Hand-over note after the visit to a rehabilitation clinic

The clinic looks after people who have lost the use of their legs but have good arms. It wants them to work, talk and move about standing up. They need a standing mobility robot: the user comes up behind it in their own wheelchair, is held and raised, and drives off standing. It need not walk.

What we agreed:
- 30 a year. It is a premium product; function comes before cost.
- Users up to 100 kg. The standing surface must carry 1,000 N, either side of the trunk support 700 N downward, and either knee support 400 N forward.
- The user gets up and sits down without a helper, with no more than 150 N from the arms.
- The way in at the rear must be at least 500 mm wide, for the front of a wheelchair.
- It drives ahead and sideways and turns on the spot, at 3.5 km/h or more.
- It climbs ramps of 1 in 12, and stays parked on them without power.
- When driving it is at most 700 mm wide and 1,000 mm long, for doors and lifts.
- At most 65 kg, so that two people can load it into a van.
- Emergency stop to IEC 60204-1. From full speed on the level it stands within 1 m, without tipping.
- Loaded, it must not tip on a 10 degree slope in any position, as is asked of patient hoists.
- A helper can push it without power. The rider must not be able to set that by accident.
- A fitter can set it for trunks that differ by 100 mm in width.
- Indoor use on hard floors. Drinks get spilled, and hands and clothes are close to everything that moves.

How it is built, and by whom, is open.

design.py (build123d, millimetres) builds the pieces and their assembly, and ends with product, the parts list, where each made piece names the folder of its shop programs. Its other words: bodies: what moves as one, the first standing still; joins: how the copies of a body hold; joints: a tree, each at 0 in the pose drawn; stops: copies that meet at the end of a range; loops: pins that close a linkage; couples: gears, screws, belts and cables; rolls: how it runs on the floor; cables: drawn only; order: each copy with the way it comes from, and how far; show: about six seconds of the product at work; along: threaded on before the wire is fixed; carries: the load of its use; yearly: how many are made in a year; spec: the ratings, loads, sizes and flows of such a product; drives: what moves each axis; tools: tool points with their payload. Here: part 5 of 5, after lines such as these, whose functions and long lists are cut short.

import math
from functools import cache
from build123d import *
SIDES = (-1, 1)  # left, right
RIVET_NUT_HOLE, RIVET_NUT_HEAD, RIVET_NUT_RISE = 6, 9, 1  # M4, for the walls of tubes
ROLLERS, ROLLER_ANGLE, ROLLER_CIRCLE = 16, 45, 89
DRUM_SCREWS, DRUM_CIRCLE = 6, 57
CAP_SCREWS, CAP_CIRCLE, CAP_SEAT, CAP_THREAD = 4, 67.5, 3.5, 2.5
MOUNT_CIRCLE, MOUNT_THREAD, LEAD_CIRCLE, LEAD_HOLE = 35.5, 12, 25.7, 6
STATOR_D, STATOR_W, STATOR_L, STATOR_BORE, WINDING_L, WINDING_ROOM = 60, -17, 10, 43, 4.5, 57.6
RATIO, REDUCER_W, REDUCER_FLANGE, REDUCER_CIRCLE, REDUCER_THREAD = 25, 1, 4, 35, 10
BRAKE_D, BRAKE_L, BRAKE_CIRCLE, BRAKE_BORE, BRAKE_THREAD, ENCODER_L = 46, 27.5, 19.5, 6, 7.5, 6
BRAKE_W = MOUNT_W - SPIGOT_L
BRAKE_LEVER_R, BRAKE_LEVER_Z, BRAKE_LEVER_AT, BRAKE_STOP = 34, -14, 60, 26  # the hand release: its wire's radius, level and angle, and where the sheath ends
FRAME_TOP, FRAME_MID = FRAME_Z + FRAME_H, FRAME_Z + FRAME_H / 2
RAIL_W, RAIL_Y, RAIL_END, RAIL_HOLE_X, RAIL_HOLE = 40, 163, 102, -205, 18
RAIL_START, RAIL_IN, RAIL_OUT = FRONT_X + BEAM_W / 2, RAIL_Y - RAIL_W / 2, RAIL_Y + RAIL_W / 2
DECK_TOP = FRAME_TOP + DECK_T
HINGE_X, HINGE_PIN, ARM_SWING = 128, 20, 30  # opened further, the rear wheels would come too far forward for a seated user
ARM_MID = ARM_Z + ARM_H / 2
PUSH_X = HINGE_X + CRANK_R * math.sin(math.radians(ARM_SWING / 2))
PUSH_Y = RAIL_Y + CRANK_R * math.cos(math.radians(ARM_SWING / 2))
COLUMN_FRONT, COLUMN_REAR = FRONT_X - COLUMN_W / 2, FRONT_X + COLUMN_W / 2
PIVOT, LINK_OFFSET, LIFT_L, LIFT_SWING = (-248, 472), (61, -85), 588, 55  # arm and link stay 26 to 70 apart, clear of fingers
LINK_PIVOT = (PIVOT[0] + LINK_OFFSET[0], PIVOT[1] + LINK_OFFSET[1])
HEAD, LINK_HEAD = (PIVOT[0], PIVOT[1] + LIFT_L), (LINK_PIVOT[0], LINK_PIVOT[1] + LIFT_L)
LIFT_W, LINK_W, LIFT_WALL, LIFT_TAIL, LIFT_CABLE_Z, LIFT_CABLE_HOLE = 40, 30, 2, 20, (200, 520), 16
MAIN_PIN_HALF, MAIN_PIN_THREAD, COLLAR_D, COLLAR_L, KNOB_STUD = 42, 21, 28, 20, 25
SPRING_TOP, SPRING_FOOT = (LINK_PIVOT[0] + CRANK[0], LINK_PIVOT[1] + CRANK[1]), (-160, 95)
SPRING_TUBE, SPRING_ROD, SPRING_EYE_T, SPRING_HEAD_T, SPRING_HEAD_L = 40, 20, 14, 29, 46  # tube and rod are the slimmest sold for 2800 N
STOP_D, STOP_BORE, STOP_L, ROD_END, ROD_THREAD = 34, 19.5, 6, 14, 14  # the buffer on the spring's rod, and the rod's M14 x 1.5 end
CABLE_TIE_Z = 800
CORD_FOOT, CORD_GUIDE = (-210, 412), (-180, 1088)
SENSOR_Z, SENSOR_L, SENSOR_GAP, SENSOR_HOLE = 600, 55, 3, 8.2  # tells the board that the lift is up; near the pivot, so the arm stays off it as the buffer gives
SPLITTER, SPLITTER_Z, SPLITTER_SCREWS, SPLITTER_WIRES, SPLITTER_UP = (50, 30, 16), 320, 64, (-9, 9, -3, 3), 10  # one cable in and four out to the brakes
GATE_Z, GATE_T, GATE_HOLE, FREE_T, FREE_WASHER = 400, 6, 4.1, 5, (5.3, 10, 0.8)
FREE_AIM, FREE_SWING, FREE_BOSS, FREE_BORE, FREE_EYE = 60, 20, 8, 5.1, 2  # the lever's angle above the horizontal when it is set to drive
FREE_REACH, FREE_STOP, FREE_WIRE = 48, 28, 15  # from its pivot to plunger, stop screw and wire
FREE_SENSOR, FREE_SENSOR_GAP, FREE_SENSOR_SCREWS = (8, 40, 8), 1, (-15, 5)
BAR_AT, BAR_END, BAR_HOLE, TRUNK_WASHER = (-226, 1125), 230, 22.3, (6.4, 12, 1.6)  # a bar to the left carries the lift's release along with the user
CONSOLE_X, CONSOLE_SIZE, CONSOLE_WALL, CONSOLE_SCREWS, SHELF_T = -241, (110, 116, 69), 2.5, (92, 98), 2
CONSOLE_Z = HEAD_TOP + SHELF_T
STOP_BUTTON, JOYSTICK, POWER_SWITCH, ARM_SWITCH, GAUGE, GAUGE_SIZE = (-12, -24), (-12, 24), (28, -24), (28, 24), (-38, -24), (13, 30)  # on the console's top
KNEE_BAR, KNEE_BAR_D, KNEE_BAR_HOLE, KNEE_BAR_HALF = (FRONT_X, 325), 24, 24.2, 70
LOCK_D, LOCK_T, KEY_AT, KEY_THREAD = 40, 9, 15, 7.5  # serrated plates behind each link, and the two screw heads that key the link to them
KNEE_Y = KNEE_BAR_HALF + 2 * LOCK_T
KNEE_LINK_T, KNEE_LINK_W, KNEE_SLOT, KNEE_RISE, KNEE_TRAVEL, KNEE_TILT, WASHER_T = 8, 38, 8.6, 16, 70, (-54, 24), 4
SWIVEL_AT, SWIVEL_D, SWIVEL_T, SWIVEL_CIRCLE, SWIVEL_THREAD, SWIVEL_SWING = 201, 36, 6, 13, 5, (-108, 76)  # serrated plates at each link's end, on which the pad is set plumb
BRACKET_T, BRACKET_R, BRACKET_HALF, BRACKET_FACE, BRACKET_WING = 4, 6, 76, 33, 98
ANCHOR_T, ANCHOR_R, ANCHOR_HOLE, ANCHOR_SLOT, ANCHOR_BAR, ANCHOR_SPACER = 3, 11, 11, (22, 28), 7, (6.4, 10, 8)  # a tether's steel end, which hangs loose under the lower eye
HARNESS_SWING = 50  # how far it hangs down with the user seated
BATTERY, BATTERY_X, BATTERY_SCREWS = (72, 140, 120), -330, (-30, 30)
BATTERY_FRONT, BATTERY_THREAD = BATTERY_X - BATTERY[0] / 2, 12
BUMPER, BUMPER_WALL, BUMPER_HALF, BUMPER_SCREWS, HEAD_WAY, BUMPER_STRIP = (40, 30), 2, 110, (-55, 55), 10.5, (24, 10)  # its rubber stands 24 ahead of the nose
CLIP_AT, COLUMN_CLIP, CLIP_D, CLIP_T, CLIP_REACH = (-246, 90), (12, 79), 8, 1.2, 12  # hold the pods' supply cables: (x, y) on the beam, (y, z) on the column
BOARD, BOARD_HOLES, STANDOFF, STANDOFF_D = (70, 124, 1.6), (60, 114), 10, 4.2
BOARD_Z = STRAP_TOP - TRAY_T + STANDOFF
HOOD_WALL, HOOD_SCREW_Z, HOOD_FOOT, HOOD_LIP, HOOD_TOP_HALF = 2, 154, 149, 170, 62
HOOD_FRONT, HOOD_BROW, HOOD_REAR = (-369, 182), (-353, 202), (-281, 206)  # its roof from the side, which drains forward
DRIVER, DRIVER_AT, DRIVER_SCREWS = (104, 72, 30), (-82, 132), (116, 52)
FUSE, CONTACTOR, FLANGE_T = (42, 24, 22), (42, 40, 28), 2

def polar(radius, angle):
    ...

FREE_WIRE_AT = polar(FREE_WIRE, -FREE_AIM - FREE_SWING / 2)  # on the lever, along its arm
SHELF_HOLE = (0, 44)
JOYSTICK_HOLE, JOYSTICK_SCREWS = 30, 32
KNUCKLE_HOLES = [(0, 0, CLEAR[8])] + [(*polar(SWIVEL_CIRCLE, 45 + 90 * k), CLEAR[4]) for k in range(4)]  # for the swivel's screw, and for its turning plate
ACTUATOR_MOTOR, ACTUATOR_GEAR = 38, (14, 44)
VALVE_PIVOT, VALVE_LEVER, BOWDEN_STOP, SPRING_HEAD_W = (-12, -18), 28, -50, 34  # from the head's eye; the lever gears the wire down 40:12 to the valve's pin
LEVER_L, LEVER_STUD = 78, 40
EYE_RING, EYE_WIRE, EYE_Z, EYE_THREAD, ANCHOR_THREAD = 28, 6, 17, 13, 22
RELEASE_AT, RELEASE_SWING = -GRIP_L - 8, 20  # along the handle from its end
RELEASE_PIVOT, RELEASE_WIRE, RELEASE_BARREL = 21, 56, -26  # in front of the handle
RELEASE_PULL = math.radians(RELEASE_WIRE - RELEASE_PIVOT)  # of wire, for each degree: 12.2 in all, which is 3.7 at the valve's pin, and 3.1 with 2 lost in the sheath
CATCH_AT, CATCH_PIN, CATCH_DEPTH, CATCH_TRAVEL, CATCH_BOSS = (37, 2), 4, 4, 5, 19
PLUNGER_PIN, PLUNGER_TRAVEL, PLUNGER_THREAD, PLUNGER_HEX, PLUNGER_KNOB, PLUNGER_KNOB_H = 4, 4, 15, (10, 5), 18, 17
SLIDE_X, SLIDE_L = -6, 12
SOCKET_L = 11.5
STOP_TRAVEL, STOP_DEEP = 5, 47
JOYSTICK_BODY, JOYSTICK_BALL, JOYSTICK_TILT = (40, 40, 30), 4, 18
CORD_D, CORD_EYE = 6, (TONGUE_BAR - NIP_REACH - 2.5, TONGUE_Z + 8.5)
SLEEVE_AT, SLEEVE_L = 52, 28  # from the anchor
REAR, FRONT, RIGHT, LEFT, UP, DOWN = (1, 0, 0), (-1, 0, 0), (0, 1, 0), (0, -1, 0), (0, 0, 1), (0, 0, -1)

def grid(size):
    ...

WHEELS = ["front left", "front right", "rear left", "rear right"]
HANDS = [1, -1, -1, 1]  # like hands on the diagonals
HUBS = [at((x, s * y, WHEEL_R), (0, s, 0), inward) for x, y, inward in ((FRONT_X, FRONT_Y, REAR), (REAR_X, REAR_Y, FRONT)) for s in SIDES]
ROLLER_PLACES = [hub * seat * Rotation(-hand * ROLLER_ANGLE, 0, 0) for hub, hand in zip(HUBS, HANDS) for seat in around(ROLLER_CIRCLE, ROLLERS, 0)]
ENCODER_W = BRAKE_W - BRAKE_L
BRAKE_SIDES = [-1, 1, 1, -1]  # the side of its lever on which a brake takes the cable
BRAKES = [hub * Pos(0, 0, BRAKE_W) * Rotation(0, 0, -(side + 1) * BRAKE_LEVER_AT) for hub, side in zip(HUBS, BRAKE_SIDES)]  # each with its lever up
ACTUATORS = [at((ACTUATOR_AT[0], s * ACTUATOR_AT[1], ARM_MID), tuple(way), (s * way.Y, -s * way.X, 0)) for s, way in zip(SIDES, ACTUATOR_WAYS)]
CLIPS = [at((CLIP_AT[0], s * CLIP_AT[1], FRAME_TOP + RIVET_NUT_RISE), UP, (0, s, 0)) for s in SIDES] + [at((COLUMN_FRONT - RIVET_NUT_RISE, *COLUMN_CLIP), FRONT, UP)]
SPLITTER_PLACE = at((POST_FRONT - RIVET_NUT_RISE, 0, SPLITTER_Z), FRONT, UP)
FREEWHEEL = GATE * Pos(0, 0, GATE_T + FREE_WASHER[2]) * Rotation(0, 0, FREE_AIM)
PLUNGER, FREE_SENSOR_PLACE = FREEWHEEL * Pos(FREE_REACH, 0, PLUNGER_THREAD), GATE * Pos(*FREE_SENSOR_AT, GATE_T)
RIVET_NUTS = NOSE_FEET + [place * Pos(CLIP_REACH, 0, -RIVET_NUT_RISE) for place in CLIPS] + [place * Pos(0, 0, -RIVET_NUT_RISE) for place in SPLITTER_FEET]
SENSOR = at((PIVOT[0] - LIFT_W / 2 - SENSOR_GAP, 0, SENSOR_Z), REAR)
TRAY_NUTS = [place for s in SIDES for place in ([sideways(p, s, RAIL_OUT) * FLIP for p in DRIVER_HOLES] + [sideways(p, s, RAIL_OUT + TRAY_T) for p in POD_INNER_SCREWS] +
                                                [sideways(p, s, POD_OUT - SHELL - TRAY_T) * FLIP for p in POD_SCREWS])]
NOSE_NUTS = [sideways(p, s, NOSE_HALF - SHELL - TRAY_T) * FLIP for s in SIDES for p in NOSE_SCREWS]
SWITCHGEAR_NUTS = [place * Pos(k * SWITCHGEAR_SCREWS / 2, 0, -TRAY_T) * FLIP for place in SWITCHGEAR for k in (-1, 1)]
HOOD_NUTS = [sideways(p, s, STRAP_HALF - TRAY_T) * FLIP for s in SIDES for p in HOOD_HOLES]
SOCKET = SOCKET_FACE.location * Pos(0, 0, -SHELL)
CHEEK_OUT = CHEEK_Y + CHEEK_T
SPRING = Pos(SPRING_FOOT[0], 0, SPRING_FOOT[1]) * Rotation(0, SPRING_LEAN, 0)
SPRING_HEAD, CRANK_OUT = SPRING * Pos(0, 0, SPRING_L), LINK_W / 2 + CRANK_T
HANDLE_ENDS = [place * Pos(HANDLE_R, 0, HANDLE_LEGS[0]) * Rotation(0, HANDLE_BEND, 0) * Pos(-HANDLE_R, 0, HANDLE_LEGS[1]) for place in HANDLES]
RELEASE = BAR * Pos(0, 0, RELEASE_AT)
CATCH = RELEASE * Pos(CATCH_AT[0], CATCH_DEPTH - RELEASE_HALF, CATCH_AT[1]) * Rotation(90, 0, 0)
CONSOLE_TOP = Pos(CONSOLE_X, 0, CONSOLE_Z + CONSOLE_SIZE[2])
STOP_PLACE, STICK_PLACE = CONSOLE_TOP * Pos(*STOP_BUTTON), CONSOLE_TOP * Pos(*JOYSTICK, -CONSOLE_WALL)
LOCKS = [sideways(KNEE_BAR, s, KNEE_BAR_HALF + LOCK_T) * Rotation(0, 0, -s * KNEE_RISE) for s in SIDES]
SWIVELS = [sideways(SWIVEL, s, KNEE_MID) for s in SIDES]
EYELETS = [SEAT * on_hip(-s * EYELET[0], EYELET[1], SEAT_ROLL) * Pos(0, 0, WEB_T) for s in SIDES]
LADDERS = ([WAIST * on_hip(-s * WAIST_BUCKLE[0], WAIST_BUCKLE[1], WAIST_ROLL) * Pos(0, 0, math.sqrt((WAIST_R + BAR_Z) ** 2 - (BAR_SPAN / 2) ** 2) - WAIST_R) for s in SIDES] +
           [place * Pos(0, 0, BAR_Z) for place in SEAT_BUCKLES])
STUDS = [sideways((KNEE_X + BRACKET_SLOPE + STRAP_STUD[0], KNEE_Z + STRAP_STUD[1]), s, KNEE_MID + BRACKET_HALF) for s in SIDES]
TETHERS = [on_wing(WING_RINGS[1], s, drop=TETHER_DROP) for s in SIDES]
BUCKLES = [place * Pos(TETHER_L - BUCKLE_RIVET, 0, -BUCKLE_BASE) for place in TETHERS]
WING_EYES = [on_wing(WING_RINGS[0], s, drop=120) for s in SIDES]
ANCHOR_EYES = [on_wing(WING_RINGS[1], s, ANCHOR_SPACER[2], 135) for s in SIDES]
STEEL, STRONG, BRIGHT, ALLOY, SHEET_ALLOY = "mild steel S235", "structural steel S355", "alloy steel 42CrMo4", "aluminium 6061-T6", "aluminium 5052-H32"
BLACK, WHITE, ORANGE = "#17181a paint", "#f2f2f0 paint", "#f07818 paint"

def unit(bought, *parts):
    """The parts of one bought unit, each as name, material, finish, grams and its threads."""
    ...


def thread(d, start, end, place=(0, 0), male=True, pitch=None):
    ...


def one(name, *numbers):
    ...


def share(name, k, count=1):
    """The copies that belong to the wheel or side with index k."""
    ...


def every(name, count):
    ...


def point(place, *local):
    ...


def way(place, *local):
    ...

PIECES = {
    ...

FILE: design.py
    **unit("cable release head for a lockable gas spring, M14 x 1.5, eye 12, lever 40:12", ("Spring lever", "zinc steel", "zinc steel", 14),
           ("Spring head", "zinc die casting", "black paint", 250, thread(ROD_END, -SPRING_HEAD_L, ROD_THREAD + 2 - SPRING_HEAD_L, male=False, pitch=1.5))),
    **unit("rubber buffer ring 34 x 19.5 x 6, 90 Shore A", ("Seat stop", "rubber", "black rubber", 4)),

    **unit("cable release lever with clamp for a 22 mm bar, 12 mm of pull, with a sprung safety catch", ("Release clamp", "aluminium", "black paint", 36), ("Release lever", "aluminium", "black paint", 32),
           ("Release catch", "hardened pin with a PA6 knob", "red plastic", 6)),
    **unit("Bowden cable splitter, one in and four out, stroke 15", ("Splitter", "PA6", "black plastic", 22), ("Splitter slide", "zinc", "zinc", 14)),
    **unit("handlebar grip 22 x 112, closed end", ("Grip", "rubber", "black rubber", 50)),
    **unit("blind rivet nut M4, flat head, sheet 0.5-3, steel", ("Rivet nut", "zinc steel", "zinc steel", 1.4, thread(4, -5.5, -10, male=False))),
    **unit("heavy washer DIN 6340 8.4 x 23 x 4", ("Lever washer", "hardened steel", "blackened steel", 11)),
    **unit("pair of serrated locking plates 40, 60 teeth, bore 8.4, one to weld on and one tapped twice M5", ("Fixed lock plate", STEEL, "blackened steel", 82),
           ("Turning lock plate", STEEL, "blackened steel", 80, *[thread(5, LOCK_T, LOCK_T - KEY_THREAD, (k * KEY_AT, 0), False) for k in (-1, 1)])),
    **unit("pair of serrated locking plates 36, 60 teeth, bore 8.4, one to weld on and one tapped four times M4", ("Fixed swivel plate", STEEL, "blackened steel", 45),
           ("Turning swivel plate", STEEL, "blackened steel", 43, *[thread(4, SWIVEL_T, SWIVEL_T - SWIVEL_THREAD, hole[:2], False) for hole in KNUCKLE_HOLES[1:]])),
    **unit("star knob 40 with cap, M8x25 stud, DIN 6336", ("Star knob", "glass-filled PA6 on a steel stud", "black plastic", 32, thread(8, 0, -KNOB_STUD)), ("Knob cap", "PA6", "white plastic", 3)),
    **unit("adjustable clamping lever M8 x 40, lever 78 mm, zinc", ("Clamping lever", "zinc die casting on a steel stud", "black paint", 142, thread(8, 0, -LEVER_STUD))),
    **unit("eye bolt M6 x 13, ring 28, stainless A4", ("Eye bolt", "stainless steel", "stainless steel", 24, thread(6, 0, -EYE_THREAD))),
    **unit("eye bolt M6 x 22, ring 28, stainless A4", ("Anchor eye bolt", "stainless steel", "stainless steel", 26, thread(6, 0, -ANCHOR_THREAD))),
    **unit("strap button M4, stainless", ("Strap button", "stainless steel", "stainless steel", 7, thread(4, 0, -BRACKET_T))),
    **unit("quick-release harness buckle for 28 mm webbing, with two pawls, adjuster and an eye for 6 mm cord, 5 kN", ("Buckle socket", "stainless steel", "stainless steel", 62),
           ("Buckle pawl", "aluminium", ORANGE, 2), ("Buckle tongue", "stainless steel", "stainless steel", 32)),
    **unit("elastic keeper for 28 mm webbing", ("Tether sleeve", "fabric", "#17181a fabric", 1)),
    **unit("double ladder buckle 28 mm, aluminium", ("Ladder buckle", "aluminium", "aluminium", 9)),
    **unit("eyelet with washer 12 mm, rim 22, long neck", ("Eyelet", "brass", "nickel", 2), ("Eyelet washer", "brass", "nickel", 0.6)),
    **unit("lithium-ion battery 7S4P 18650, 25.2 V, 14 Ah, 40 A, with protection board and thermistor",
           ("Battery", "cells in an ABS case", "black plastic", 1750,
            *[{**thread(5, 0, 0, male=False), "from": [-BATTERY[0] / 2, y, BUMPER[1] / 2], "to": [BATTERY_THREAD - BATTERY[0] / 2, y, BUMPER[1] / 2]} for y in BATTERY_SCREWS])),
    **unit("two-way fuse holder with a 40 A MIDI fuse and a 5 A blade fuse, 32 V", ("Fuse holder", "PA6", "black plastic", 40)),
    **unit("two-pole DC contactor 24 V coil, 50 A", ("Contactor", "PA6 and copper", "black plastic", 110)),
    **unit("two-channel brushless motor driver 24 V, 2 x 20 A peak, battery current limit, CAN, regenerative quick-stop ramp, with encoder inputs and brake outputs", ("Driver", "aluminium case with board", "black anodised", 260)),
    **unit("GX16 charging socket, 3 pins, 7 A", ("Charge socket", "zinc alloy", "nickel", 12, thread(16, 0, SOCKET_L, pitch=1)),
           ("Socket nut", "brass", "nickel", 1.4, thread(16, 0, 2, male=False, pitch=1))),
    **unit("red mushroom stop button for a 22 mm hole, latching, two NC contacts 24 V", ("Stop body", "PA6", "black plastic", 14, thread(22, -0.5, -13, pitch=1.5)), ("Stop head", "PA6", "red plastic", 9),
           ("Stop nut", "PA6", "grey plastic", 4, thread(22, 0, 6, male=False, pitch=1.5)), ("Stop contacts", "PA6", "grey plastic", 28)),
    **unit("three-axis Hall joystick 5 V, self-centring", ("Joystick body", "PA6", "black plastic", 70, *[thread(3, 0, -8, place, False) for place in grid((JOYSTICK_SCREWS, JOYSTICK_SCREWS))]),
           ("Joystick stick", "PA6", "black plastic", 22)),
}

SIDE_NAMES = ["left", "right"]
POD_NAMES = ["Left", "Right"]
CARRIERS = ["base", "base", "left arm", "right arm"]


def roller_plates(k):
    return share("Roller plate right hand" if HANDS[k] > 0 else "Roller plate left hand", HANDS[:k].count(HANDS[k]), 2)


def parts(k, *counts):
    """Copies for one wheel or side: names, or (name, how many each has)."""
    return [copy for entry in counts for copy in (share(entry, k) if isinstance(entry, str) else share(entry[0], k, entry[1]))]


def drive_case(k):
    return parts(k, "Spindle", ("Spindle screw", 4), ("Wheel bearing inner", 2), "Bearing spacer", ("Shaft bearing outer", 2), "Stator", "Windings", "Reducer case", ("Reducer screw", 4), "Brake", "Encoder", ("Brake screw", 3))


BODIES = {"base": one("Beam")}
for k, name in enumerate(WHEELS):
    BODIES[f"{name} wheel"] = roller_plates(k) + parts(k, "Drum", ("Wheel bearing outer", 2), "Reducer output", "Drive disc", ("Output screw", 4), ("Inner drum screw", DRUM_SCREWS),
                                                       ("Outer drum screw", DRUM_SCREWS), "Hub cap", ("Cap screw", CAP_SCREWS), ("Roller sleeve", ROLLERS), ("Roller axle", ROLLERS), ("Roller nut", ROLLERS))
    BODIES[f"{name} rotor"] = parts(k, "Motor shaft", "Rotor", ("Shaft bearing inner", 2), "Reducer sun", "Brake disc", "Encoder magnet")
    BODIES[f"{name} brake"] = parts(k, "Brake lever")
for k in range(len(ROLLER_PLACES)):
    BODIES[f"roller {k + 1}"] = parts(k, "Roller", "Roller core")
for k, side in enumerate(SIDE_NAMES):
    BODIES[f"{side} arm"] = (parts(k, "Arm tube", ("Fork plate", 2), "Rear wheel plate", ("Arm lug", 2), "Hinge pin", "Hinge circlip", "Cover top screw", "Cover side screw") +
                             parts(k + 2, "Actuator pin", "Actuator clip") + drive_case(k + 2) + one(f"{POD_NAMES[k]} arm cover") + one(f"{POD_NAMES[k]} arm trim"))
    BODIES[f"{side} actuator"], BODIES[f"{side} actuator rod"] = parts(k, "Actuator case"), parts(k, "Actuator rod")
    BODIES[f"{side} knee tilt"] = parts(k, "Turning lock plate", ("Key screw", 2))
    BODIES[f"{side} knee"] = parts(k, "Knee link", "Fixed swivel plate", "Swivel screw")
    BODIES[f"{side} knee pad"] = parts(k, "Turning swivel plate", "Knuckle", ("Knuckle screw", 4), "Knee bracket", ("Bracket screw", 2), "Shin pad", ("Calf pad", 2), "Strap button")
BODIES.update({
    "lift arm": parts(0, "Lift arm", ("Pivot boss", 2), ("Pivot bush", 4), ("Arm grommet", 2)),
    "lift link": parts(0, "Lift link", ("Crank spacer", 2), ("Crank plate", 2), ("Crank bolt", 4), "Upper spring pin", "Spring clip", "Cable tie") + parts(1, ("Pivot boss", 2), ("Pivot bush", 4)),
    "spring": one("Spring tube"), "spring rod": parts(0, "Spring rod", "Spring head", "Seat stop"), "valve": one("Spring lever"),
    "head": parts(0, ("Head plate", 2), "Head back", "Head bar", "Bar plug", "Release clamp", "Console shelf", "Shelf grommet", "Console", ("Console screw", 4), "Stop body", "Stop nut", "Stop contacts", "Joystick body",
                  ("Joystick screw", 4), "Power switch", "Arm switch", "Battery gauge", "Left trunk frame", "Right trunk frame", "Chest plate", ("Trunk washer", 4), ("Trunk screw", 4), "Chest pad", ("Wing pad", 2),
                  ("Eye bolt", 4), ("Anchor eye bolt", 2), ("Anchor spacer", 2), ("Eye nut", 4), ("Cord eye nut", 2)) + one("Pivot pin", 1, 3) + one("Pivot circlip", 1, 3) + one("Grip", 3),
    "harness": parts(0, "Belt", "Waist panel", "Waist strap", "Left waist adjuster", "Right waist adjuster", "Waist binding", "Lumbar pad", "Seat panel", "Seat brace", "Seat binding",
                     ("Ladder buckle", 4), ("Buckle pawl", 4), ("Belt rivet", 8),
                     *[(name, 2) for name in ("Tether anchor", "Tether", "Tether sleeve", "Buckle socket", "Buckle tongue", "Backing plate", "Seat adjuster", "Buckle loop", "Seat strap", "Strap keeper",
                                              "Eyelet", "Eyelet washer")]),
    "release": one("Release lever"), "catch": one("Release catch"), "freewheel": parts(0, "Freewheel lever", "Plunger body", "Plunger nut"), "freewheel latch": one("Plunger pin"),
    "splitter": one("Splitter slide"), "stop button": one("Stop head"), "joystick": one("Joystick stick"),
})


def join(kind, first, *others):
    return [[first, other, kind] for other in others]


# Welds are MIG fillets. Motors and the shafts' bearings are bonded with retaining compound, pads with contact adhesive, and trims with epoxy.
# The screws of the wheels, crank, knuckles, knee brackets, freewheel and deck are set with medium thread locker.
JOINS = (join("weld", "Column-1", "Battery tray-1", *every("Beam", 2)) +
         join("weld", "Knee bar-1", *every("Fixed lock plate", 2)) + join("glue", "Handle post-1", "Buffer-1") +
         join("weld", "Column-1", "Knee bar-1", "Handle post-1", *every("Cheek", 2), *every("Spring lug", 2), *every("Foot stay", 2)) +
         join("weld", "Handle post-1", *every("Handle", 2), "Lower stay-1", "Upper stay-1", "Freewheel gate-1") + join("press", "Handle post-1", "Post plug-1") +
         join("weld", "Head bar-1", *every("Head plate", 2)) + join("weld", "Tie tube-1", *every("Hinge block", 2)) +
         join("weld", "Lift arm-1", *every("Pivot boss", 2)) + join("tie", "Cable tie-1", "Lift link-1") + join("press", "Seat stop-1", "Spring rod-1") + join("glue", "Head bar-1", "Grip-3") + join("press", "Head bar-1", "Bar plug-1") +
         join("weld", "Lift link-1", *share("Pivot boss", 1, 2)) + join("weld", "Head back-1", *every("Head plate", 2)) + join("weld", "Console shelf-1", *every("Head plate", 2)) +
         join("press", "Battery strap-1", *every("Standoff", 4), *every("Switchgear nut", 4), *every("Hood nut", 4)) + join("press", "Battery tray-1", *every("Strap nut", 4), *every("Nose nut", 4)) +
         join("crimp", "Column-1", "Rivet nut-5") + join("crimp", "Handle post-1", *one("Rivet nut", 6, 7)) + join("clamp", "Release clamp-1", "Head bar-1") +
         [[copy, "Console-1", "snap"] for copy in ("Power switch-1", "Arm switch-1", "Battery gauge-1")] +
         join("glue", "Chest plate-1", "Chest pad-1") + join("glue", "Bumper-1", "Bumper strip-1") + join("press", "Socket cap-1", "Charge socket-1") +
         join("sew", "Belt-1", "Waist panel-1", "Seat panel-1") + join("sew", "Waist strap-1", "Waist panel-1", "Lumbar pad-1") + join("sew", "Seat panel-1", "Seat brace-1", "Seat binding-1") +
         join("sew", "Waist panel-1", "Waist binding-1", "Left waist adjuster-1", "Right waist adjuster-1"))
for k in range(len(ROLLER_PLACES)):
    JOINS += join("overmould", *parts(k, "Roller", "Roller core"))
for k in range(4):
    JOINS += (join("press", *parts(k, "Drum", ("Wheel bearing outer", 2))) + join("glue", *parts(k, "Spindle", "Stator"), *share("Shaft bearing outer", 2 * k)) +
              join("glue", *share("Reducer case", k), *share("Shaft bearing outer", 2 * k + 1)) +
              join("glue", *parts(k, "Motor shaft", "Rotor", "Encoder magnet")) + join("press", *parts(k, "Motor shaft", ("Shaft bearing inner", 2))) +
              join("press", *parts(k, "Pivot boss", ("Pivot bush", 2))))
for k, side in enumerate(POD_NAMES):
    JOINS += (join("weld", *parts(k, "Beam", "Rail", "Front wheel plate"), "Battery tray-1") + join("crimp", *share("Beam", k), *one("Rivet nut", k + 1, k + 3)) + join("weld", *parts(k, "Spring lug", "Foot sleeve")) +
              join("weld", *parts(k, "Rail", "Hinge block"), f"{side} pod tray-1", *every("Cross member", 2)) + join("weld", f"{side} pod tray-1", *share("Tray lug", k, 2)) +
              join("weld", *parts(k, "Arm tube", ("Fork plate", 2), "Rear wheel plate", ("Arm lug", 2))) + join("press", *parts(k, "Hinge block", ("Hinge bush", 2))) +
              join("weld", *parts(k, "Handle", "Top stay")) + join("glue", *parts(k, "Handle", "Grip")) + join("glue", *parts(k, "Knee bracket", "Shin pad", ("Calf pad", 2))) +
              join("weld", *parts(k, "Knee link", "Fixed swivel plate")) + join("glue", f"{side} trunk frame-1", *share("Wing pad", k)) +
              [[rivet, *share("Buckle socket", k), "stake"] for rivet in share("Belt rivet", k, 4)] + join("linked", *parts(k, "Tether", "Buckle tongue")) + join("sew", *parts(k, "Tether sleeve", "Tether")) +
              join("sew", "Seat panel-1", *parts(k, "Seat adjuster", "Buckle loop")) + join("tie", "Waist strap-1", *share("Ladder buckle", k)) +
              join("sew", *parts(k, "Seat strap", "Strap keeper"), "Seat panel-1") +
              join("press", f"{side} pod tray-1", *share("Tray nut", k, 8)) + join("press", *parts(k, "Cross member", ("Deck nut", 4))) +
              join("crimp", *parts(k, "Eyelet", "Eyelet washer")) + join("glue", f"{side} pod-1", f"{side} pod trim-1") + join("glue", f"{side} arm cover-1", f"{side} arm trim-1"))


def joint(name, kind, on, origin, axis, moves=None, **words):
    return {"name": name, "type": kind, "on": on, "moves": moves or name, "at": list(origin), "axis": list(axis), **words}


def pivot(place, y=0):
    return [place[0], y, place[1]]


JOINTS = [joint("lift", "hinge", "base", pivot(PIVOT), RIGHT, "lift arm", range=[0, LIFT_SWING], holds_by=["Spring tube-1", "Spring rod-1"]),
          joint("lift link", "hinge", "base", pivot(LINK_PIVOT), RIGHT), joint("head", "hinge", "lift arm", pivot(HEAD), RIGHT),
          joint("spring", "hinge", "base", point(SPRING), RIGHT), joint("spring rod", "slide", "spring", point(SPRING), way(SPRING)),
          joint("valve", "hinge", "spring rod", point(SPRING_HEAD, VALVE_PIVOT[0], 0, VALVE_PIVOT[1]), RIGHT),
          # The release takes both hands: one lifts the catch, and the other squeezes. Let go, the lever shuts and the catch drops in again
          joint("catch", "slide", "head", point(CATCH), way(CATCH), range=[0, CATCH_TRAVEL], holds_by="hand"),
          joint("release", "hinge", "head", point(RELEASE, RELEASE_PIVOT, 0, 0), way(RELEASE, *LEFT), range=[0, RELEASE_SWING], after={"catch": CATCH_TRAVEL}, holds_by="hand"),
          # The wearer moves it: as the lift comes down the harness swings under its anchors, and the hips stay a thigh's length from the knees
          joint("harness", "hinge", "head", point(TETHERS[0], 0, 0, ANCHOR_SPACER[2] / 2), RIGHT, slack=True, holds_by="load"),
          # A helper pulls the knob and swings it over: all four brakes open without power, and the robot can be wheeled
          joint("freewheel", "hinge", "base", point(FREEWHEEL), FRONT, range=[0, FREE_SWING], after={"freewheel latch": PLUNGER_TRAVEL}, holds_by=["Plunger pin-1", "Freewheel gate-1"]),
          joint("freewheel latch", "slide", "freewheel", point(PLUNGER), FRONT, range=[0, PLUNGER_TRAVEL], holds_by="hand"),
          joint("splitter", "slide", "base", point(SPLITTER_PLACE, SLIDE_X, 0, SPLITTER_UP), UP),
          joint("stop button", "slide", "head", point(STOP_PLACE), DOWN, range=[0, STOP_TRAVEL], holds_by="hand"),  # it latches until it is twisted
          joint("joystick", "ball", "head", point(STICK_PLACE, 0, 0, JOYSTICK_BALL), UP, range=[-JOYSTICK_TILT, JOYSTICK_TILT], holds_by="hand")]
LOOPS = [{"between": ["lift link", "head"], "at": pivot(LINK_HEAD), "axis": list(RIGHT)}, {"between": ["spring rod", "lift link"], "at": pivot(SPRING_TOP), "axis": list(RIGHT)}]
COUPLES = [{"follows": "valve", "drive": "release", "ratio": math.degrees(RELEASE_PULL / (VALVE_LEVER - VALVE_PIVOT[0])), "cable": True},
           {"follows": "splitter", "drive": "freewheel", "ratio": math.radians(FREE_WIRE), "cable": True}]
DRIVES = []
for k, (s, side) in enumerate(zip(SIDES, SIDE_NAMES)):
    JOINTS += [joint(f"{side} arm", "hinge", "base", (HINGE_X, s * RAIL_Y, ARM_MID), (0, 0, s), range=[0, ARM_SWING]),
               joint(f"{side} actuator", "hinge", "base", point(ACTUATORS[k]), UP),
               joint(f"{side} actuator rod", "slide", f"{side} actuator", point(ACTUATORS[k]), way(ACTUATORS[k])),
               joint(f"{side} knee tilt", "hinge", "base", point(LOCKS[k]), RIGHT, range=list(KNEE_TILT), holds_by=parts(k, "Fixed lock plate", "Turning lock plate")),
               joint(f"{side} knee", "slide", f"{side} knee tilt", pivot(KNEE_BAR, s * KNEE_Y), way(LOCKS[k], *FRONT), range=[0, KNEE_TRAVEL], holds_by=parts(k, "Lever washer", "Knee link")),
               # Its teeth have the same pitch as the tilt's, so the pad stands plumb at every height
               joint(f"{side} knee pad", "hinge", f"{side} knee", point(SWIVELS[k]), RIGHT, range=list(SWIVEL_SWING), holds_by=parts(k, "Fixed swivel plate", "Turning swivel plate"))]
    LOOPS.append({"between": [f"{side} actuator rod", f"{side} arm"], "at": [PUSH_X, s * PUSH_Y, ARM_MID], "axis": list(UP)})
    DRIVES.append({"joint": f"{side} arm", "by": parts(k, "Actuator case", "Actuator rod"), "rated": 65, "peak": 65, "speed": 7.5, "brake": True})  # 1500 N and 6 mm/s at 44 mm; the brake is its self-locking screw
for k, name in enumerate(WHEELS):
    JOINTS += [joint(f"{name} wheel", "hinge", CARRIERS[k], point(HUBS[k]), LEFT), joint(f"{name} rotor", "hinge", CARRIERS[k], point(HUBS[k]), LEFT),
               joint(f"{name} brake", "hinge", CARRIERS[k], point(BRAKES[k], 0, 0, BRAKE_LEVER_Z), way(BRAKES[k], 0, 0, BRAKE_SIDES[k]))]
    COUPLES.append({"follows": f"{name} brake", "drive": "splitter", "ratio": math.degrees(1 / BRAKE_LEVER_R), "cable": True})
    COUPLES.append({"follows": f"{name} rotor", "drive": f"{name} wheel", "ratio": RATIO, "between": parts(k, "Reducer sun", "Reducer output"), "unit": True})
    DRIVES.append({"joint": f"{name} wheel", "by": parts(k, "Stator", "Rotor"), "rated": 10.6, "peak": 29, "speed": 660, "brake": True})  # 0.5 and 1.4 N m at 25:1 and 85%
JOINTS += [joint(f"roller {k + 1}", "hinge", f"{WHEELS[k // ROLLERS]} wheel", point(place), way(place)) for k, place in enumerate(ROLLER_PLACES)]


def put(copies, direction=None, travel=120, **words):
    return {"put": [copies] if isinstance(copies, str) else copies, **({"from": list(direction), "travel": travel} if direction else {}), **words}


def group(name, direction, travel, *steps, **words):
    """Built aside, then put in."""
    return [{"group": name, "steps": list(steps)}, put(f"@{name}", direction, travel, **words)]


def opposite(direction):
    return [-v for v in direction]


def wheel_steps(k):
    """Drive and wheel are built on the bench, round the spindle."""
    out, back = way(HUBS[k]), way(HUBS[k], *DOWN)
    outer_plate, inner_plate = roller_plates(k)
    bearings = [parts(2 * k + n, "Wheel bearing inner", "Wheel bearing outer") for n in (0, 1)]
    rollers = []
    for n in range(k * ROLLERS, (k + 1) * ROLLERS):
        place = ROLLER_PLACES[n]  # a roller is moulded round its core, not slid onto it
        rollers += [*group(f"roller {n + 1}", way(place, *REAR), 30, put(share("Roller core", n)), put(share("Roller", n), way(place), 62), put(share("Roller sleeve", n), way(place), 62)),
                    put(share("Roller axle", n), way(place), 80), put(share("Roller nut", n), way(place, *DOWN), 12)]
    return [put(share("Spindle", k)), put(parts(k, "Stator", "Windings"), out, 50),
            *group(f"wheel {k + 1}", out, 75, put(share("Drum", k)), put(bearings[0], back, 20), put(share("Bearing spacer", k), out, 55), put(bearings[1], out, 20), put(inner_plate, back, 60),
                   put(share("Inner drum screw", k, DRUM_SCREWS), back, 20), put(outer_plate, out, 60), *rollers),
            # The reducer's spigot guides the rotor into the stator
            *group(f"rotor {k + 1}", out, 110, put(share("Motor shaft", k)), put(share("Rotor", k), out, 40), put(parts(2 * k, "Shaft bearing inner", "Shaft bearing outer"), back, 50),
                   put(parts(2 * k + 1, "Shaft bearing inner", "Shaft bearing outer"), out, 20), put(parts(k, "Reducer case", "Reducer sun", "Reducer output"), out, 25)),
            put(share("Reducer screw", k, 4), out, 25),
            put(share("Drive disc", k), out, 20), put(parts(k, ("Outer drum screw", DRUM_SCREWS), ("Output screw", 4)), out, 20),
            put(share("Hub cap", k), out, 20), put(share("Cap screw", k, CAP_SCREWS), out, 20)]


def wheel_on(k):
    """Brake and encoder follow from inboard, once the spindle is screwed on."""
    back = way(HUBS[k], *DOWN)
    return [*group(f"{WHEELS[k]} drive", way(HUBS[k]), 120, *wheel_steps(k)), put(share("Spindle screw", k, 4), path=[[0, -60 * SIDES[k % 2], 0], [0, 0, 200]]),
            put(parts(k, "Brake", "Brake disc", "Brake lever"), back, 40), put(share("Encoder magnet", k), back, 10), put(share("Encoder", k), back, 15), put(share("Brake screw", k, 3), back, 45)]


def both(name, count=1, travel=120, inward=False):
    """The left copies from the left and the right ones from the right."""
    return [put(share(name, k, count), (0, -s if inward else s, 0), travel) for k, s in enumerate(SIDES)]


def arm_steps(k):
    out, side = (0, SIDES[k], 0), POD_NAMES[k]
    lower, upper = share("Fork plate", k, 2)
    return [*group(f"{SIDE_NAMES[k]} arm", REAR, 60, put(share("Arm tube", k)), put(lower, DOWN, 20), put(upper, UP, 20), put(share("Arm lug", k, 2), out, 30),
                   put(share("Rear wheel plate", k), out, 30), *wheel_on(k + 2)),
            put(share("Hinge pin", k), UP, 70), put(share("Hinge circlip", k), DOWN, 10),
            put(parts(k, "Actuator case", "Actuator rod"), path=[[0, 22 * SIDES[k], 0], [0, 0, 150]]), put(one("Actuator pin", k + 1, k + 3), UP, 40), put(one("Actuator clip", k + 1, k + 3), out, 15)]


def cover_steps(k):
    out, side = (0, SIDES[k], 0), POD_NAMES[k]
    return [*group(f"{SIDE_NAMES[k]} arm cover", None, 0, put(f"{side} arm cover-1"), put(f"{side} arm trim-1", path=[[12, 0, 0], [0, 200 * SIDES[k], 0]]),
                   path=[[7, -3 * SIDES[k], 0], [0, 0, 200]]),
            put(share("Cover top screw", k), UP, 40), put(share("Cover side screw", k), opposite(out), 45),
            *group(f"{SIDE_NAMES[k]} pod", UP, 220, put(f"{side} pod-1"), put(f"{side} pod trim-1", FRONT, 160), put(share("Trim screw", k), out, 15)),
            put(share("Pod screw", k, 2), out, 15), put(share("Inner pod screw", k, 2), opposite(out), 20)]


def knee_steps(k):
    out = (0, SIDES[k], 0)
    return [put(parts(k, "Fixed lock plate", "Turning lock plate"), out, 20),  # the fixed one is welded on with the frame, before its coat
            put(share("Key screw", k, 2), out, 15),
            *group(f"{SIDE_NAMES[k]} knee", out, 150, put(share("Knee link", k)), put(parts(k, "Fixed swivel plate", "Turning swivel plate"), out, 20),
                   *group(f"{SIDE_NAMES[k]} knee pad", out, 40, put(share("Knuckle", k)), put(share("Knee bracket", k), REAR, 30), put(share("Bracket screw", k, 2), REAR, 20),
                          put(share("Strap button", k), out, 15), put(share("Shin pad", k), REAR, 160), put(share("Calf pad", k, 2), REAR, 120)),
                   put(share("Knuckle screw", k, 4), out, 20), put(share("Swivel screw", k), out, 40)),
            put(share("Lever washer", k), out, 15), put(share("Clamping lever", k), out, 50)]


def bushed(*bosses):
    return [put(one("Pivot bush", *[2 * n - 1 + k for n in bosses]), (0, s, 0), 20) for k, s in enumerate(SIDES)]


def with_nuts(sheet, direction, travel, nuts, places, *steps):
    """Clinch nuts are pressed into a sheet before it is welded in."""
    return group(sheet, direction, travel, put(sheet), *[put(nut, way(place), 10) for nut, place in zip(nuts, places)], *steps)


WING_WAYS = [way(place) for place in TETHERS]
ORDER = [
    put("Column-1"), *both("Beam", travel=20), put(every("Rail", 2), REAR, 20),
    *[step for k in (0, 1) for step in with_nuts(f"Cross member-{k + 1}", UP, 40, [], [], put(share("Deck nut", k, 4), DOWN, 35))],
    put(every("Hinge block", 2), REAR, 20), put("Tie tube-1", UP, 40), *both("Front wheel plate", travel=20),
    put("Knee bar-1", RIGHT, 110), *both("Cheek", travel=20), *both("Spring lug", travel=20), *both("Foot sleeve", travel=30), put("Handle post-1", FRONT, 20),
    put(["Lower stay-1", "Upper stay-1"], RIGHT, 90), *both("Handle", travel=60), *both("Top stay", travel=20), *both("Foot stay", travel=20), put("Freewheel gate-1", FRONT, 20),
    *with_nuts("Battery tray-1", FRONT, 20, every("Nose nut", 4), NOSE_NUTS, put(every("Strap nut", 4), DOWN, 10)),
    *[step for k, s in enumerate(SIDES) for step in with_nuts(f"{POD_NAMES[k]} pod tray-1", (0, s, 0), 60, share("Tray nut", k, 8), TRAY_NUTS[8 * k:], put(share("Tray lug", k, 2), REAR, 160))],
    put(one("Rail grommet", 1, 3), LEFT, 10), put(one("Rail grommet", 2, 4), RIGHT, 10), *[put(share("Rivet nut", n), way(place), 15) for n, place in enumerate(RIVET_NUTS)],
    *[put(share(name, n), way(place), 20) for n, place in enumerate(CLIPS) for name in ("Cable clip", "Clip screw")],
    put("Nose back-1", path=[[0, 0, 2], [120, 0, 0], [0, 0, 20], [340, 0, 0]]), put(every("Nose back screw", 2), UP, 20), put(one("Eye bolt", 5), LEFT, 20), put(one("Eye bolt", 6), RIGHT, 20),
    *[put(one("Cord eye nut", 3 + k), (0, -s, 0), 12) for k, s in enumerate(SIDES)],
    put(one("Hinge bush", 1, 3), DOWN, 20), put(one("Hinge bush", 2, 4), UP, 20),
    *wheel_on(0), *wheel_on(1), *arm_steps(0), *arm_steps(1), put(every("Driver", 2), UP, 120), *both("Driver screw", 4, 35),
    put("Foot plate-1", path=[[0, 0, 150], [700, 0, 0]]), put(every("Deck screw", 8), UP, 20),
    *with_nuts("Battery strap-1", FRONT, 100, every("Switchgear nut", 4) + every("Hood nut", 4), SWITCHGEAR_NUTS + HOOD_NUTS, put(every("Standoff", 4), DOWN, 15), put("Control board-1", UP, 15),
               put(every("Board screw", 4), UP, 12)),
    put(every("Strap screw", 2), UP, 70), put("Fuse holder-1", LEFT, 40), put("Contactor-1", RIGHT, 40), *both("Switchgear screw", 2, 35),
    put("Board hood-1", path=[[0, 0, 22], [-150, 0, 0]]), *both("Hood screw", 2, 15), put("Post plug-1", UP, 20),
    put("Buffer-1", REAR, 20), put("Lift sensor-1", FRONT, 60), put("Sensor nut-1", FRONT, 15), put("Sensor nut-2", REAR, 15),
    put(["Splitter-1", "Splitter slide-1"], FRONT, 20), put(every("Splitter screw", 2), FRONT, 20), put(["Gate screw-1", "Freewheel washer-1", "Freewheel sensor-1"], FRONT, 15),
    put(every("Sensor screw", 2), FRONT, 15), put("Freewheel lever-1", FRONT, 15), put("Shoulder screw-1", FRONT, 20),
    *group("plunger", FRONT, 25, put(["Plunger body-1", "Plunger pin-1"]), put("Plunger nut-1", REAR, 15)),
    *group("lift arm", REAR, 140, put("Lift arm-1"), put(every("Pivot boss", 2), RIGHT, 60), *bushed(1, 2), put(every("Arm grommet", 2), RIGHT, 10)),
    put("Main pin-1", RIGHT, 90),
    *group("lift link", REAR, 140, put("Lift link-1"), put(share("Pivot boss", 1, 2), RIGHT, 60), *bushed(3, 4),
           put(every("Crank spacer", 2), RIGHT, 35), *both("Crank plate", travel=20), *both("Crank bolt", 2, 20)),
    put("Pivot pin-2", LEFT, 70), put("Pivot circlip-2", RIGHT, 10),
    *group("head", UP, 160, put("Head back-1"), put(every("Head plate", 2), FRONT, 20), put("Head bar-1", LEFT, 70), put("Console shelf-1", UP, 20), put("Shelf grommet-1", UP, 10),
           *[step for k, s in enumerate(SIDES) for step in (put(one("Eye bolt", 3 + k), (0, s, 0), 20), put(share("Cord eye nut", k), (0, -s, 0), 12))]),
    put(one("Pivot pin", 1, 3), LEFT, 70), put(one("Pivot circlip", 1, 3), RIGHT, 10),
    *group("spring", REAR, 120, put(["Spring tube-1", "Spring rod-1"]), put("Seat stop-1", way(SPRING), 25), put(["Spring head-1", "Spring lever-1"], way(SPRING), 20)),
    put(["Upper spring pin-1", "Lower spring pin-1"], LEFT, 100), put(every("Spring clip", 2), REAR, 20), put("Cable tie-1", in_place="tied"),
    *cover_steps(0), *cover_steps(1), put(every("Heel cup", 2) + every("Toe guard", 2), UP, 200), put(every("Cup screw", 8), UP, 200),
    put("Lower cover-1", FRONT, 150), put("Column trim-1", FRONT, 130), *both("Upper panel", travel=20), *both("Panel screw", 4, 15), *both("Pin collar", travel=25),
    *[put(parts(k, "Star knob", "Knob cap"), (0, s, 0), 30) for k, s in enumerate(SIDES)],
    *knee_steps(0), *knee_steps(1),
    *[put(share("Grip", k), way(HANDLE_ENDS[k]), 115) for k in (0, 1)],
    *group("console", UP, 30, put("Console-1"), put(["Stop body-1", "Stop head-1"], UP, 20), put("Stop nut-1", DOWN, 70), put("Stop contacts-1", DOWN, 60),
           put(["Joystick body-1", "Joystick stick-1"], DOWN, 130), put(every("Joystick screw", 4), UP, 12), put(["Power switch-1", "Arm switch-1", "Battery gauge-1"], UP, 25)),
    put(every("Console screw", 4), DOWN, 15), put(["Release clamp-1", "Release lever-1", "Release catch-1"], LEFT, 140), put("Grip-3", LEFT, 115), put("Bar plug-1", RIGHT, 15),
    put(["Left trunk frame-1", "Right trunk frame-1"], REAR, 30), put("Chest plate-1", REAR, 220), put(every("Trunk washer", 4), REAR, 10), put(every("Trunk screw", 4), REAR, 20), put("Chest pad-1", REAR, 220),
    *[put(parts(k, name), WING_WAYS[k], 30) for k in (0, 1) for name in ("Eye bolt", "Anchor spacer", "Tether anchor", "Anchor eye bolt")],
    *[step for k in (0, 1) for step in (put(share("Eye nut", k, 2), opposite(WING_WAYS[k]), 15), put(share("Wing pad", k), opposite(WING_WAYS[k]), 8))],
    *group("harness", REAR, 300, put("Belt-1"), put("Waist panel-1", UP, 80), put("Seat panel-1", DOWN, 80),
           put("Seat brace-1", REAR, 150), put(["Waist binding-1", "Seat binding-1"], REAR, 200), put(every("Seat strap", 2), REAR, 15), put(every("Strap keeper", 2), REAR, 15),
           *[put(share("Ladder buckle", n), way(place), 15) for n, place in enumerate(LADDERS)],
           *[put(copy, in_place="threaded") for copy in ["Waist strap-1", *every("Buckle loop", 2), "Left waist adjuster-1", "Right waist adjuster-1", *every("Seat adjuster", 2)]], put("Lumbar pad-1", REAR, 30),
           *[step for k, place in enumerate(EYELETS) for step in (put(share("Eyelet", k), way(place), 15), put(share("Eyelet washer", k), way(place, *DOWN), 15))],
           *[put(share("Backing plate", k), opposite(WING_WAYS[k]), 20) for k in (0, 1)],
           *[put(parts(k, *names), WING_WAYS[k], 30) for k in (0, 1) for names in (["Buckle socket", ("Buckle pawl", 2), "Buckle tongue"], [("Belt rivet", 4)])]),
    *[put(share(name, k), in_place="threaded") for k in (0, 1) for name in ("Tether", "Tether sleeve")],
    *group("battery", FRONT, 120, put("Battery-1"), put("Bumper-1", FRONT, 10), put(every("Battery screw", 2), FRONT, 55), put("Bumper strip-1", FRONT, 15)), put(every("Bumper screw", 2), UP, 40),
    *group("nose", FRONT, 200, put("Nose-1"), put("Charge socket-1", way(SOCKET, *DOWN), 25), put("Socket nut-1", way(SOCKET), 15), put("Socket cap-1", way(SOCKET), 15)), *both("Nose screw", 2, 15),
]


def cable(d, finish, *stations):
    """Each station is a body and a point; without a direction, the cable runs there as from the station before to the one after."""
    points = [Vector(station[1]) for station in stations]
    heading = lambda n: Vector(stations[n][2]) if len(stations[n]) > 2 else points[min(n + 1, len(points) - 1)] - points[max(n - 1, 0)]
    return {"d": d, "finish": finish, "through": [[station[0], [round(v, 2) for v in points[n]], [round(v, 3) for v in heading(n).normalized()]] for n, station in enumerate(stations)]}


def run(body, s, *stations):
    """Stations on one body, given for the right side: x, y, z and perhaps a direction."""
    return [(body, (x, s * y, z), *[(u, s * v, w) for u, v, w in direction]) for x, y, z, *direction in stations]


def station(body, place, local, direction):
    return body, point(place, *local), way(place, *direction)


BOARD_TOP, SHEATH = BOARD_Z + BOARD[2], "black rubber"
DRIVER_FRONT, DRIVER_REAR = DRIVER_AT[0] - DRIVER[0] / 2, DRIVER_AT[0] + DRIVER[0] / 2
PLUG_X, GEAR_X = BATTERY_X + BATTERY[0] / 2 + 6, BATTERY_X + FUSE[0] / 2
# Sockets on the control board, from its middle
SOCKETS = {"supply": (0, -52), "coil": (0, 52), "charger": (-26, 22), "joystick": (8, 10), "stop": (8, 22), "power": (8, 34), "panel": (-10, 33), "sensor": (-28, -4), "freewheel": (13, -52),
           "left bus": (26, -44), "right bus": (26, 44), "left actuator": (26, -28), "right actuator": (26, 28)}


def from_board(socket, exit):
    """From a socket back under the hood's roof, and down through its mouth at y = exit."""
    x, y = BATTERY_X + SOCKETS[socket][0], SOCKETS[socket][1]
    return run("base", 1, (x, y, BOARD_TOP, UP), (x, y, BOARD_TOP + 6, UP), ((x + PLUG_X) / 2, (y + exit) / 2, HOOD_BROW[1] - 6), (PLUG_X, exit, BOARD_TOP + 6, DOWN), (PLUG_X, exit, HOOD_LIP - 4, DOWN))


def up_from_board(socket, exit):
    """A cable that goes up hangs in a loop under the mouth first, where water drips off it."""
    return from_board(socket, exit) + run("base", 1, (PLUG_X + 12, exit, HOOD_LIP - 16, REAR), (PLUG_X + 24, exit, HOOD_LIP - 4, UP), (PLUG_X + 22, exit, 200, UP))


def through_rail(dx, dz):
    return [(RAIL_HOLE_X + dx, y, FRAME_MID + dz, RIGHT) for y in (RAIL_IN - 4, RAIL_OUT + 3)]


def wheel_ends(k):
    """The last stations of the cables to a wheel's motor, brake and encoder."""
    hub, body = HUBS[k], CARRIERS[k]
    return ([station(body, hub, (LEAD_CIRCLE, 0, w), UP) for w in (BRAKE_W - 1, STATOR_W - WINDING_L)],
            [station(body, hub, (BRAKE_D / 2, 0, BRAKE_W - 23), FRONT)], [station(body, hub, (BRAKE_D / 2 + 3, 0, ENCODER_W - ENCODER_L / 2), FRONT)])

def bowden(d, start, route, end):
    """A sheath along the route, and its wire from the start to the end."""
    return [cable(d, SHEATH, *route), cable(1.5 if d > 3 else 1, "steel", start, *route, end)]


def to_brake(k, *route):
    """From the splitter, down through the nose and the rail, to a brake's hand release."""
    s, side, lever = SIDES[k % 2], BRAKE_SIDES[k], BRAKES[k] * Rotation(0, 0, BRAKE_LEVER_AT)
    wire = SPLITTER_WIRES[k]
    outlet = station("base", SPLITTER_PLACE, (-SPLITTER[0] / 2, wire, SPLITTER_UP), FRONT)
    x, y, _ = outlet[1]
    down = [(x, y, 272, DOWN), (-312, s * 30, 232), (-276, s * 52, 214), (-250, s * 76, 150), (-220, s * 96, 80)]
    return bowden(3, station("splitter", SPLITTER_PLACE, (SLIDE_X - SLIDE_L / 2, wire, SPLITTER_UP), FRONT),
                  [outlet, *run("base", 1, *down), *run("base", s, *through_rail(*[(-3.7, 3.7), (4.2, 3)][k // 2])), *route,
                   station(CARRIERS[k], lever, (BRAKE_LEVER_R, side * BRAKE_STOP, BRAKE_LEVER_Z), (0, -side, 0))],
                  station(f"{WHEELS[k]} brake", lever, (BRAKE_LEVER_R, side * 4, BRAKE_LEVER_Z), (0, -side, 0)))


# Supply rails
#   BATTERY  25.2 V, 40 A at most, from the pack's protection board to the fuse holder (6 mm2): 40 A for the contactor, and 5 A for the control board's lead (1 mm2).
#   DRIVE    25.2 V, from the two-pole contactor to the two drivers, each by two thin-wall 4 mm2 cores in a braided sleeve. Each driver limits its battery current to 18 A,
#            so that both and the logic stay within 40 A; all four wheels then give their peak torque up to 0.3 m/s, and their rated torque at top speed.
#   LOGIC    25.2 V, 4 A fuse on the control board, after the power switch: actuators (1.5 A each), contactor coil (0.2 A), gauge, two sensors, and 5 V, 0.5 A from its converter.
# Wheel motors (7 A rated, 19 A peak; three 1.5 mm2 PTFE cores in a sleeve, plugged after threading), their brakes (24 V, 0.3 A) and encoders (5 V, with the commutation tracks):
# a channel of the driver on their side, by three cables each. The drivers ramp the speed at 0.5 m/s2; peak torque is for sills.
# Drivers: CAN from the control board. Arm actuators and their position sensors: an H-bridge and an input of the control board, one cable each.
# Joystick (0.5 to 4.5 V; a broken wire reads outside that, and stops the wheels), power switch, stop button, and arm switch with battery gauge: a cable each through the lift arm.
# Lift sensor: an input of the board; unless it sees the lift up, the wheels only creep. A buzzer on the board warns of a low battery and of faults.
# Freewheel sensor: an input of the board; unless it sees the lever set to drive, the contactor stays open and the buzzer sounds.
# Stop button (IEC 60204-1, category 1): its two contacts, in series, feed the H-bridges, an input of the controller and the board's off-delay timer. Pressed, it cuts the actuators at once,
# and the drivers ramp the wheels to rest at 1.2 m/s2 before they close the brakes. After 1.2 to 1.6 s the timer drops the contactor, whatever the controller does.
# The charger (29.4 V, 2 A) reaches the pack through the board, which blocks driving meanwhile.
CABLES = [
    cable(5, "red rubber", *run("base", -1, (PLUG_X, 48, 128, REAR), (PLUG_X + 20, 68, 128, RIGHT), (PLUG_X, 88, 128, FRONT), (GEAR_X, 88, 128, FRONT))),
    cable(5, SHEATH, *run("base", 1, (PLUG_X, 48, 138, REAR), (PLUG_X + 20, 68, 138, RIGHT), (PLUG_X, 88, 138, FRONT), (GEAR_X, 88, 138, FRONT))),
    cable(5, "red rubber", *run("base", 1, (-334, -90, 116, DOWN), (-312, -90, 98, REAR), (-286, -64, 102, RIGHT), (-286, 64, 102, RIGHT), (-314, 90, 90, FRONT), (-340, 90, 108, UP))),
    cable(4, "red rubber", *from_board("supply", -62), *run("base", -1, (PLUG_X + 1, 74, 152, RIGHT), (-302, 90, 158, FRONT), (-318, 90, 156, FRONT), (BATTERY_X, 90, 140, DOWN))),
    cable(3, SHEATH, *run("base", 1, (PLUG_X - 2, 54, 147, UP), (PLUG_X, 52, 184, UP), (-302, 38, 199), (-326, -26, 197), (BATTERY_X - 4, -47, 184, DOWN), (BATTERY_X - 4, -47, BOARD_TOP, DOWN))),
    cable(3, SHEATH, *from_board("coil", 62), *run("base", 1, (PLUG_X + 1, 74, 154, RIGHT), (-302, 90, 160, FRONT), (-319, 90, 160, FRONT), (BATTERY_X, 90, 148, DOWN))),
    cable(3, SHEATH, *up_from_board("charger", -34), *run("base", 1, (-284, -28, 216, FRONT), (-326, -3, 213, FRONT)), station("base", SOCKET, (0, 0, -9.5), UP)),
    cable(3, SHEATH, *up_from_board("sensor", -30), *run("base", -1, (-314, 34, 274, UP), (-314, 34, 470, UP), (-338, 0, SENSOR_Z - 12, UP)), station("base", SENSOR, (0, 0, -SENSOR_L), UP)),
    cable(3, SHEATH, *up_from_board("freewheel", -38), *run("base", -1, (-324, 26, 284, UP)), station("base", FREE_SENSOR_PLACE, (0, -FREE_SENSOR[1] / 2, FREE_SENSOR[2] / 2), RIGHT)),
    cable(2, SHEATH, station("head", CONSOLE_TOP, (*ARM_SWITCH, -17), DOWN), *run("head", 1, (-228, 2, 1192, FRONT), (-268, -4, 1184), (-281, -18, 1200)), station("head", CONSOLE_TOP, (*GAUGE, -14), UP)),
    # The lift's release, from the head down the link to the spring's valve
    *bowden(5, station("release", RELEASE, (RELEASE_WIRE, 0, -5), DOWN),
            [station("head", RELEASE, (RELEASE_WIRE, 0, RELEASE_BARREL), DOWN), *run("head", -1, (BAR_AT[0] - RELEASE_WIRE, 56, 1096, DOWN)),
             *run("lift link", -1, (-212, 38, 930), *[(LINK_PIVOT[0], LINK_W / 2 + 2.5, z, DOWN) for z in (CABLE_TIE_Z + 40, CABLE_TIE_Z)], *[(-198, 21, z, DOWN) for z in (640, 526)], (-191, 22, 509), (-174, 22, 502, REAR)),
             station("spring rod", SPRING_HEAD, (10, -21, -82), (1, 0.4, 0.2)), station("spring rod", SPRING_HEAD, (VALVE_LEVER, 0, BOWDEN_STOP), UP)],
            station("valve", SPRING_HEAD, (VALVE_LEVER, 0, VALVE_PIVOT[1] - 2), UP)),
    # The freewheel's wire runs bare, straight down to the splitter
    cable(1.5, "steel", station("freewheel", FREEWHEEL, (*FREE_WIRE_AT, FREE_T + 0.7), (*polar(1, -FREE_AIM - 90), 0)), station("base", SPLITTER_PLACE, (SPLITTER[0] / 2, 0, SPLITTER_UP), FRONT),
          station("splitter", SPLITTER_PLACE, (SLIDE_X + SLIDE_L / 2, 0, SPLITTER_UP), FRONT)),
]
CLIP_RISE = RIVET_NUT_RISE + CLIP_T + CLIP_D / 2
CLIP_Z = FRAME_TOP + CLIP_RISE
POWER_STARTS = [run("base", 1, (-320, 94, 108, DOWN), (-298, 95, 84), *[(COLUMN_FRONT - CLIP_RISE, y, COLUMN_CLIP[1], LEFT) for y in (60, COLUMN_CLIP[0], -56)]), run("base", 1, (GEAR_X, 96, 118, REAR), (-278, 94, 96))]
for k, (s, side) in enumerate(zip(SIDES, SIDE_NAMES)):
    arm = f"{side} arm"
    CABLES += [
        cable(CLIP_D, SHEATH, *POWER_STARTS[k], *run("base", s, (CLIP_AT[0] - 6, CLIP_AT[1], CLIP_Z, REAR), (CLIP_AT[0] + 14, CLIP_AT[1], CLIP_Z, REAR), *through_rail(-1.4, -2.5), (-186, 206, 68), (-166, 208, 94), (DRIVER_FRONT, 207, 108, REAR))),
        cable(4, SHEATH, *from_board(f"{side} bus", s * 57), *run("base", s, (-270, 66, 150), (-246, 84, 130), (-218, 102, 74), *through_rail(0.4, 4.8),
                                                                 (-188, 199, 82), (-164, 199, 110), (DRIVER_FRONT, 199, 120, REAR))),
        cable(4, SHEATH, *from_board(f"{side} actuator", s * 46), *run("base", s, (-268, 52, 150), (-240, 64, 132), (-214, 78, 72), *through_rail(4.6, -1.3), (-176, 210, 50), (-130, 218, 52)),
              station(f"{side} actuator", ACTUATORS[k], (-ACTUATOR_MOTOR, 0, 3), UP))]
    for d, z, y, front_end, rear_end in zip((5, 3, 4), (144, 156, 132), (205, 199, 194), wheel_ends(k), wheel_ends(k + 2)):
        CABLES += [cable(d, SHEATH, *run("base", s, (DRIVER_FRONT, y, z, FRONT), (-196, 194, 2 * z - 170 - 8 * (d > 4) + 10 * (z < 140))), *front_end),
                   cable(d, SHEATH, *run("base", s, (DRIVER_REAR, y, z, REAR), (70, y + 2, 98 + (z - 132) / 3)),
                         *run(arm, s, (160, y + 4, 96), (250, y - 9, 100), (392, y - 16, 104 + (z > 150) * 12)), *rear_end)]
    CABLES += (to_brake(k, *run("base", s, (-194, 198, 70), (-190, 201, 96))) +
               to_brake(k + 2, *run("base", s, (-184, 196, 70), (-130, 192, 87, REAR), (0, 192, 87, REAR), (70, 198, 92)), *run(arm, s, (160, 202, 95), (250, 188, 94), (378, 189, 97))))
    # A cord is knotted to each buckle's tongue and to the column. It backs up the tether's webbing, whatever the lift's angle, and stays with the robot when the buckle is opened.
    # The elastic strap keeps the seat down, and its loop lifts off the button.
    CABLES += [cable(CORD_D, "#d98a2b fabric", station("harness", BUCKLES[k], (CORD_EYE[0] + 2, 0, CORD_EYE[1]), (-1, 0, 0.2)), station("harness", TETHERS[k], (SLEEVE_AT + SLEEVE_L, 0, 19), (-1, 0, 0.15)),
                     *[station("head", eyes[k], (0, 0, EYE_Z), (0, s, 0)) for eyes in (ANCHOR_EYES, WING_EYES)],
                     *run("head", s, (-168, 112, 1120), (CORD_GUIDE[0], CHEEK_OUT + EYE_Z, CORD_GUIDE[1], DOWN), (CORD_GUIDE[0] - 2, CHEEK_OUT + EYE_Z, CORD_GUIDE[1] - 30)),
                     *run("base", s, (CORD_FOOT[0], CHEEK_OUT + EYE_Z, CORD_FOOT[1] + EYE_RING / 2))),
               cable(8, "#17181a elastic cord", ("harness", point(EYELETS[k], 0, -4, 5)), (f"{side} knee pad", point(STUDS[k], 0, 0, 7)))]
for socket, d, exit, dx, dy, end in (("joystick", 4, 29, 0, 0, [(-248, 30, 1203.5, UP)]), ("stop", 3, 33, -4, 0, [(-252, 24, 1180, LEFT), (-253, -5, 1197, LEFT)]),
                                     ("power", 3, 36.5, 4, 0, [(-222, 20, 1188, (0.5, -1, 0.1)), (-213, -24, 1219, UP)]), ("panel", 3, 40, 0, 4, [(-222, 36, 1192), (-213, 24, 1219, UP)])):
    loop = [(x, 30 + dx + 2 * dy, z, heading) for x, z, heading in ((-324, 545, UP), (-308, 561, REAR), (-292, 545, DOWN), (-292, 528, DOWN))]  # hangs free, and pays out as the lift comes down
    x, (low, high) = PIVOT[0] + dx, [PIVOT[1] + z for z in LIFT_CABLE_Z]
    CABLES.append(cable(d, SHEATH, *up_from_board(socket, exit), *run("base", 1, (-316 + dx, 30 + dy, 280, UP), (-318 + dx, 30 + dy, 450, UP), *loop, (-273, 36 + dx + dy, 509 - dy, REAR)),
                        *run("lift arm", 1, (x, 38 + dy, 580, UP), (x, 40 + dy, low - 20, UP), (x, 20, low + dy, LEFT), (x, dy, low + 20, UP), (x, dy, high - 20, UP), (x, 20, high - dy, RIGHT),
                             (x, 42 + dy, high + 22, UP)),
                        *run("head", 1, (CONSOLE_X + dx, SHELF_HOLE[1] + dy, 1120, UP), (CONSOLE_X + dx, SHELF_HOLE[1] + dy, CONSOLE_Z, UP), *end)))

product = {
    "name": "Standing mobility robot with mecanum wheels",
    "yearly": 30,
    "pieces": PIECES,
    "bodies": BODIES,
    "joins": JOINS,
    "joints": JOINTS,
    "stops": [{"joint": "lift", "at": 0, "between": ["Lift arm-1", "Buffer-1"]}, {"joint": "lift", "at": LIFT_SWING, "between": ["Spring tube-1", "Seat stop-1"]},
              *[{"joint": "freewheel", "at": end, "between": ["Freewheel lever-1", "Gate screw-1"]} for end in (0, FREE_SWING)],
              *[{"joint": f"{side} knee", "at": end, "between": [*share("Knee link", k), key]} for k, side in enumerate(SIDE_NAMES) for end, key in zip((0, KNEE_TRAVEL), share("Key screw", k, 2))]],
    "loops": LOOPS,
    "couples": COUPLES,
    "drives": DRIVES,
    "tools": [{"on": "Foot plate-1", "at": [-20, 0, DECK_TOP], "payload_kg": 100}],
    "rolls": {"along": list(FRONT), "wheels": [[f"{name} wheel", *share("Roller", k, ROLLERS)] for k, name in enumerate(WHEELS)]},
    "cables": CABLES,
    "order": ORDER,
    "show": [{"move": {"left arm": ARM_SWING, "right arm": ARM_SWING, "catch": CATCH_TRAVEL}, "seconds": 1}, {"move": {"release": RELEASE_SWING, "lift": LIFT_SWING, "harness": HARNESS_SWING}, "seconds": 1.3},
             {"move": {"lift": 0, "harness": 0}, "seconds": 1.3}, {"move": {"release": 0, "left arm": 0, "right arm": 0}, "seconds": 1}, {"move": {"catch": 0, "roll": 630}, "seconds": 2}],
    "carries": [{"on": ["Foot plate-1"], "newtons": 1000}],
    "spec": {"grams": 50000, "volts": 25.2,
             "loads": [{"on": "Left trunk frame-1", "newtons": 700, "way": list(DOWN)}, {"on": "Knee bracket-1", "newtons": 400, "way": list(FRONT)}]},
}
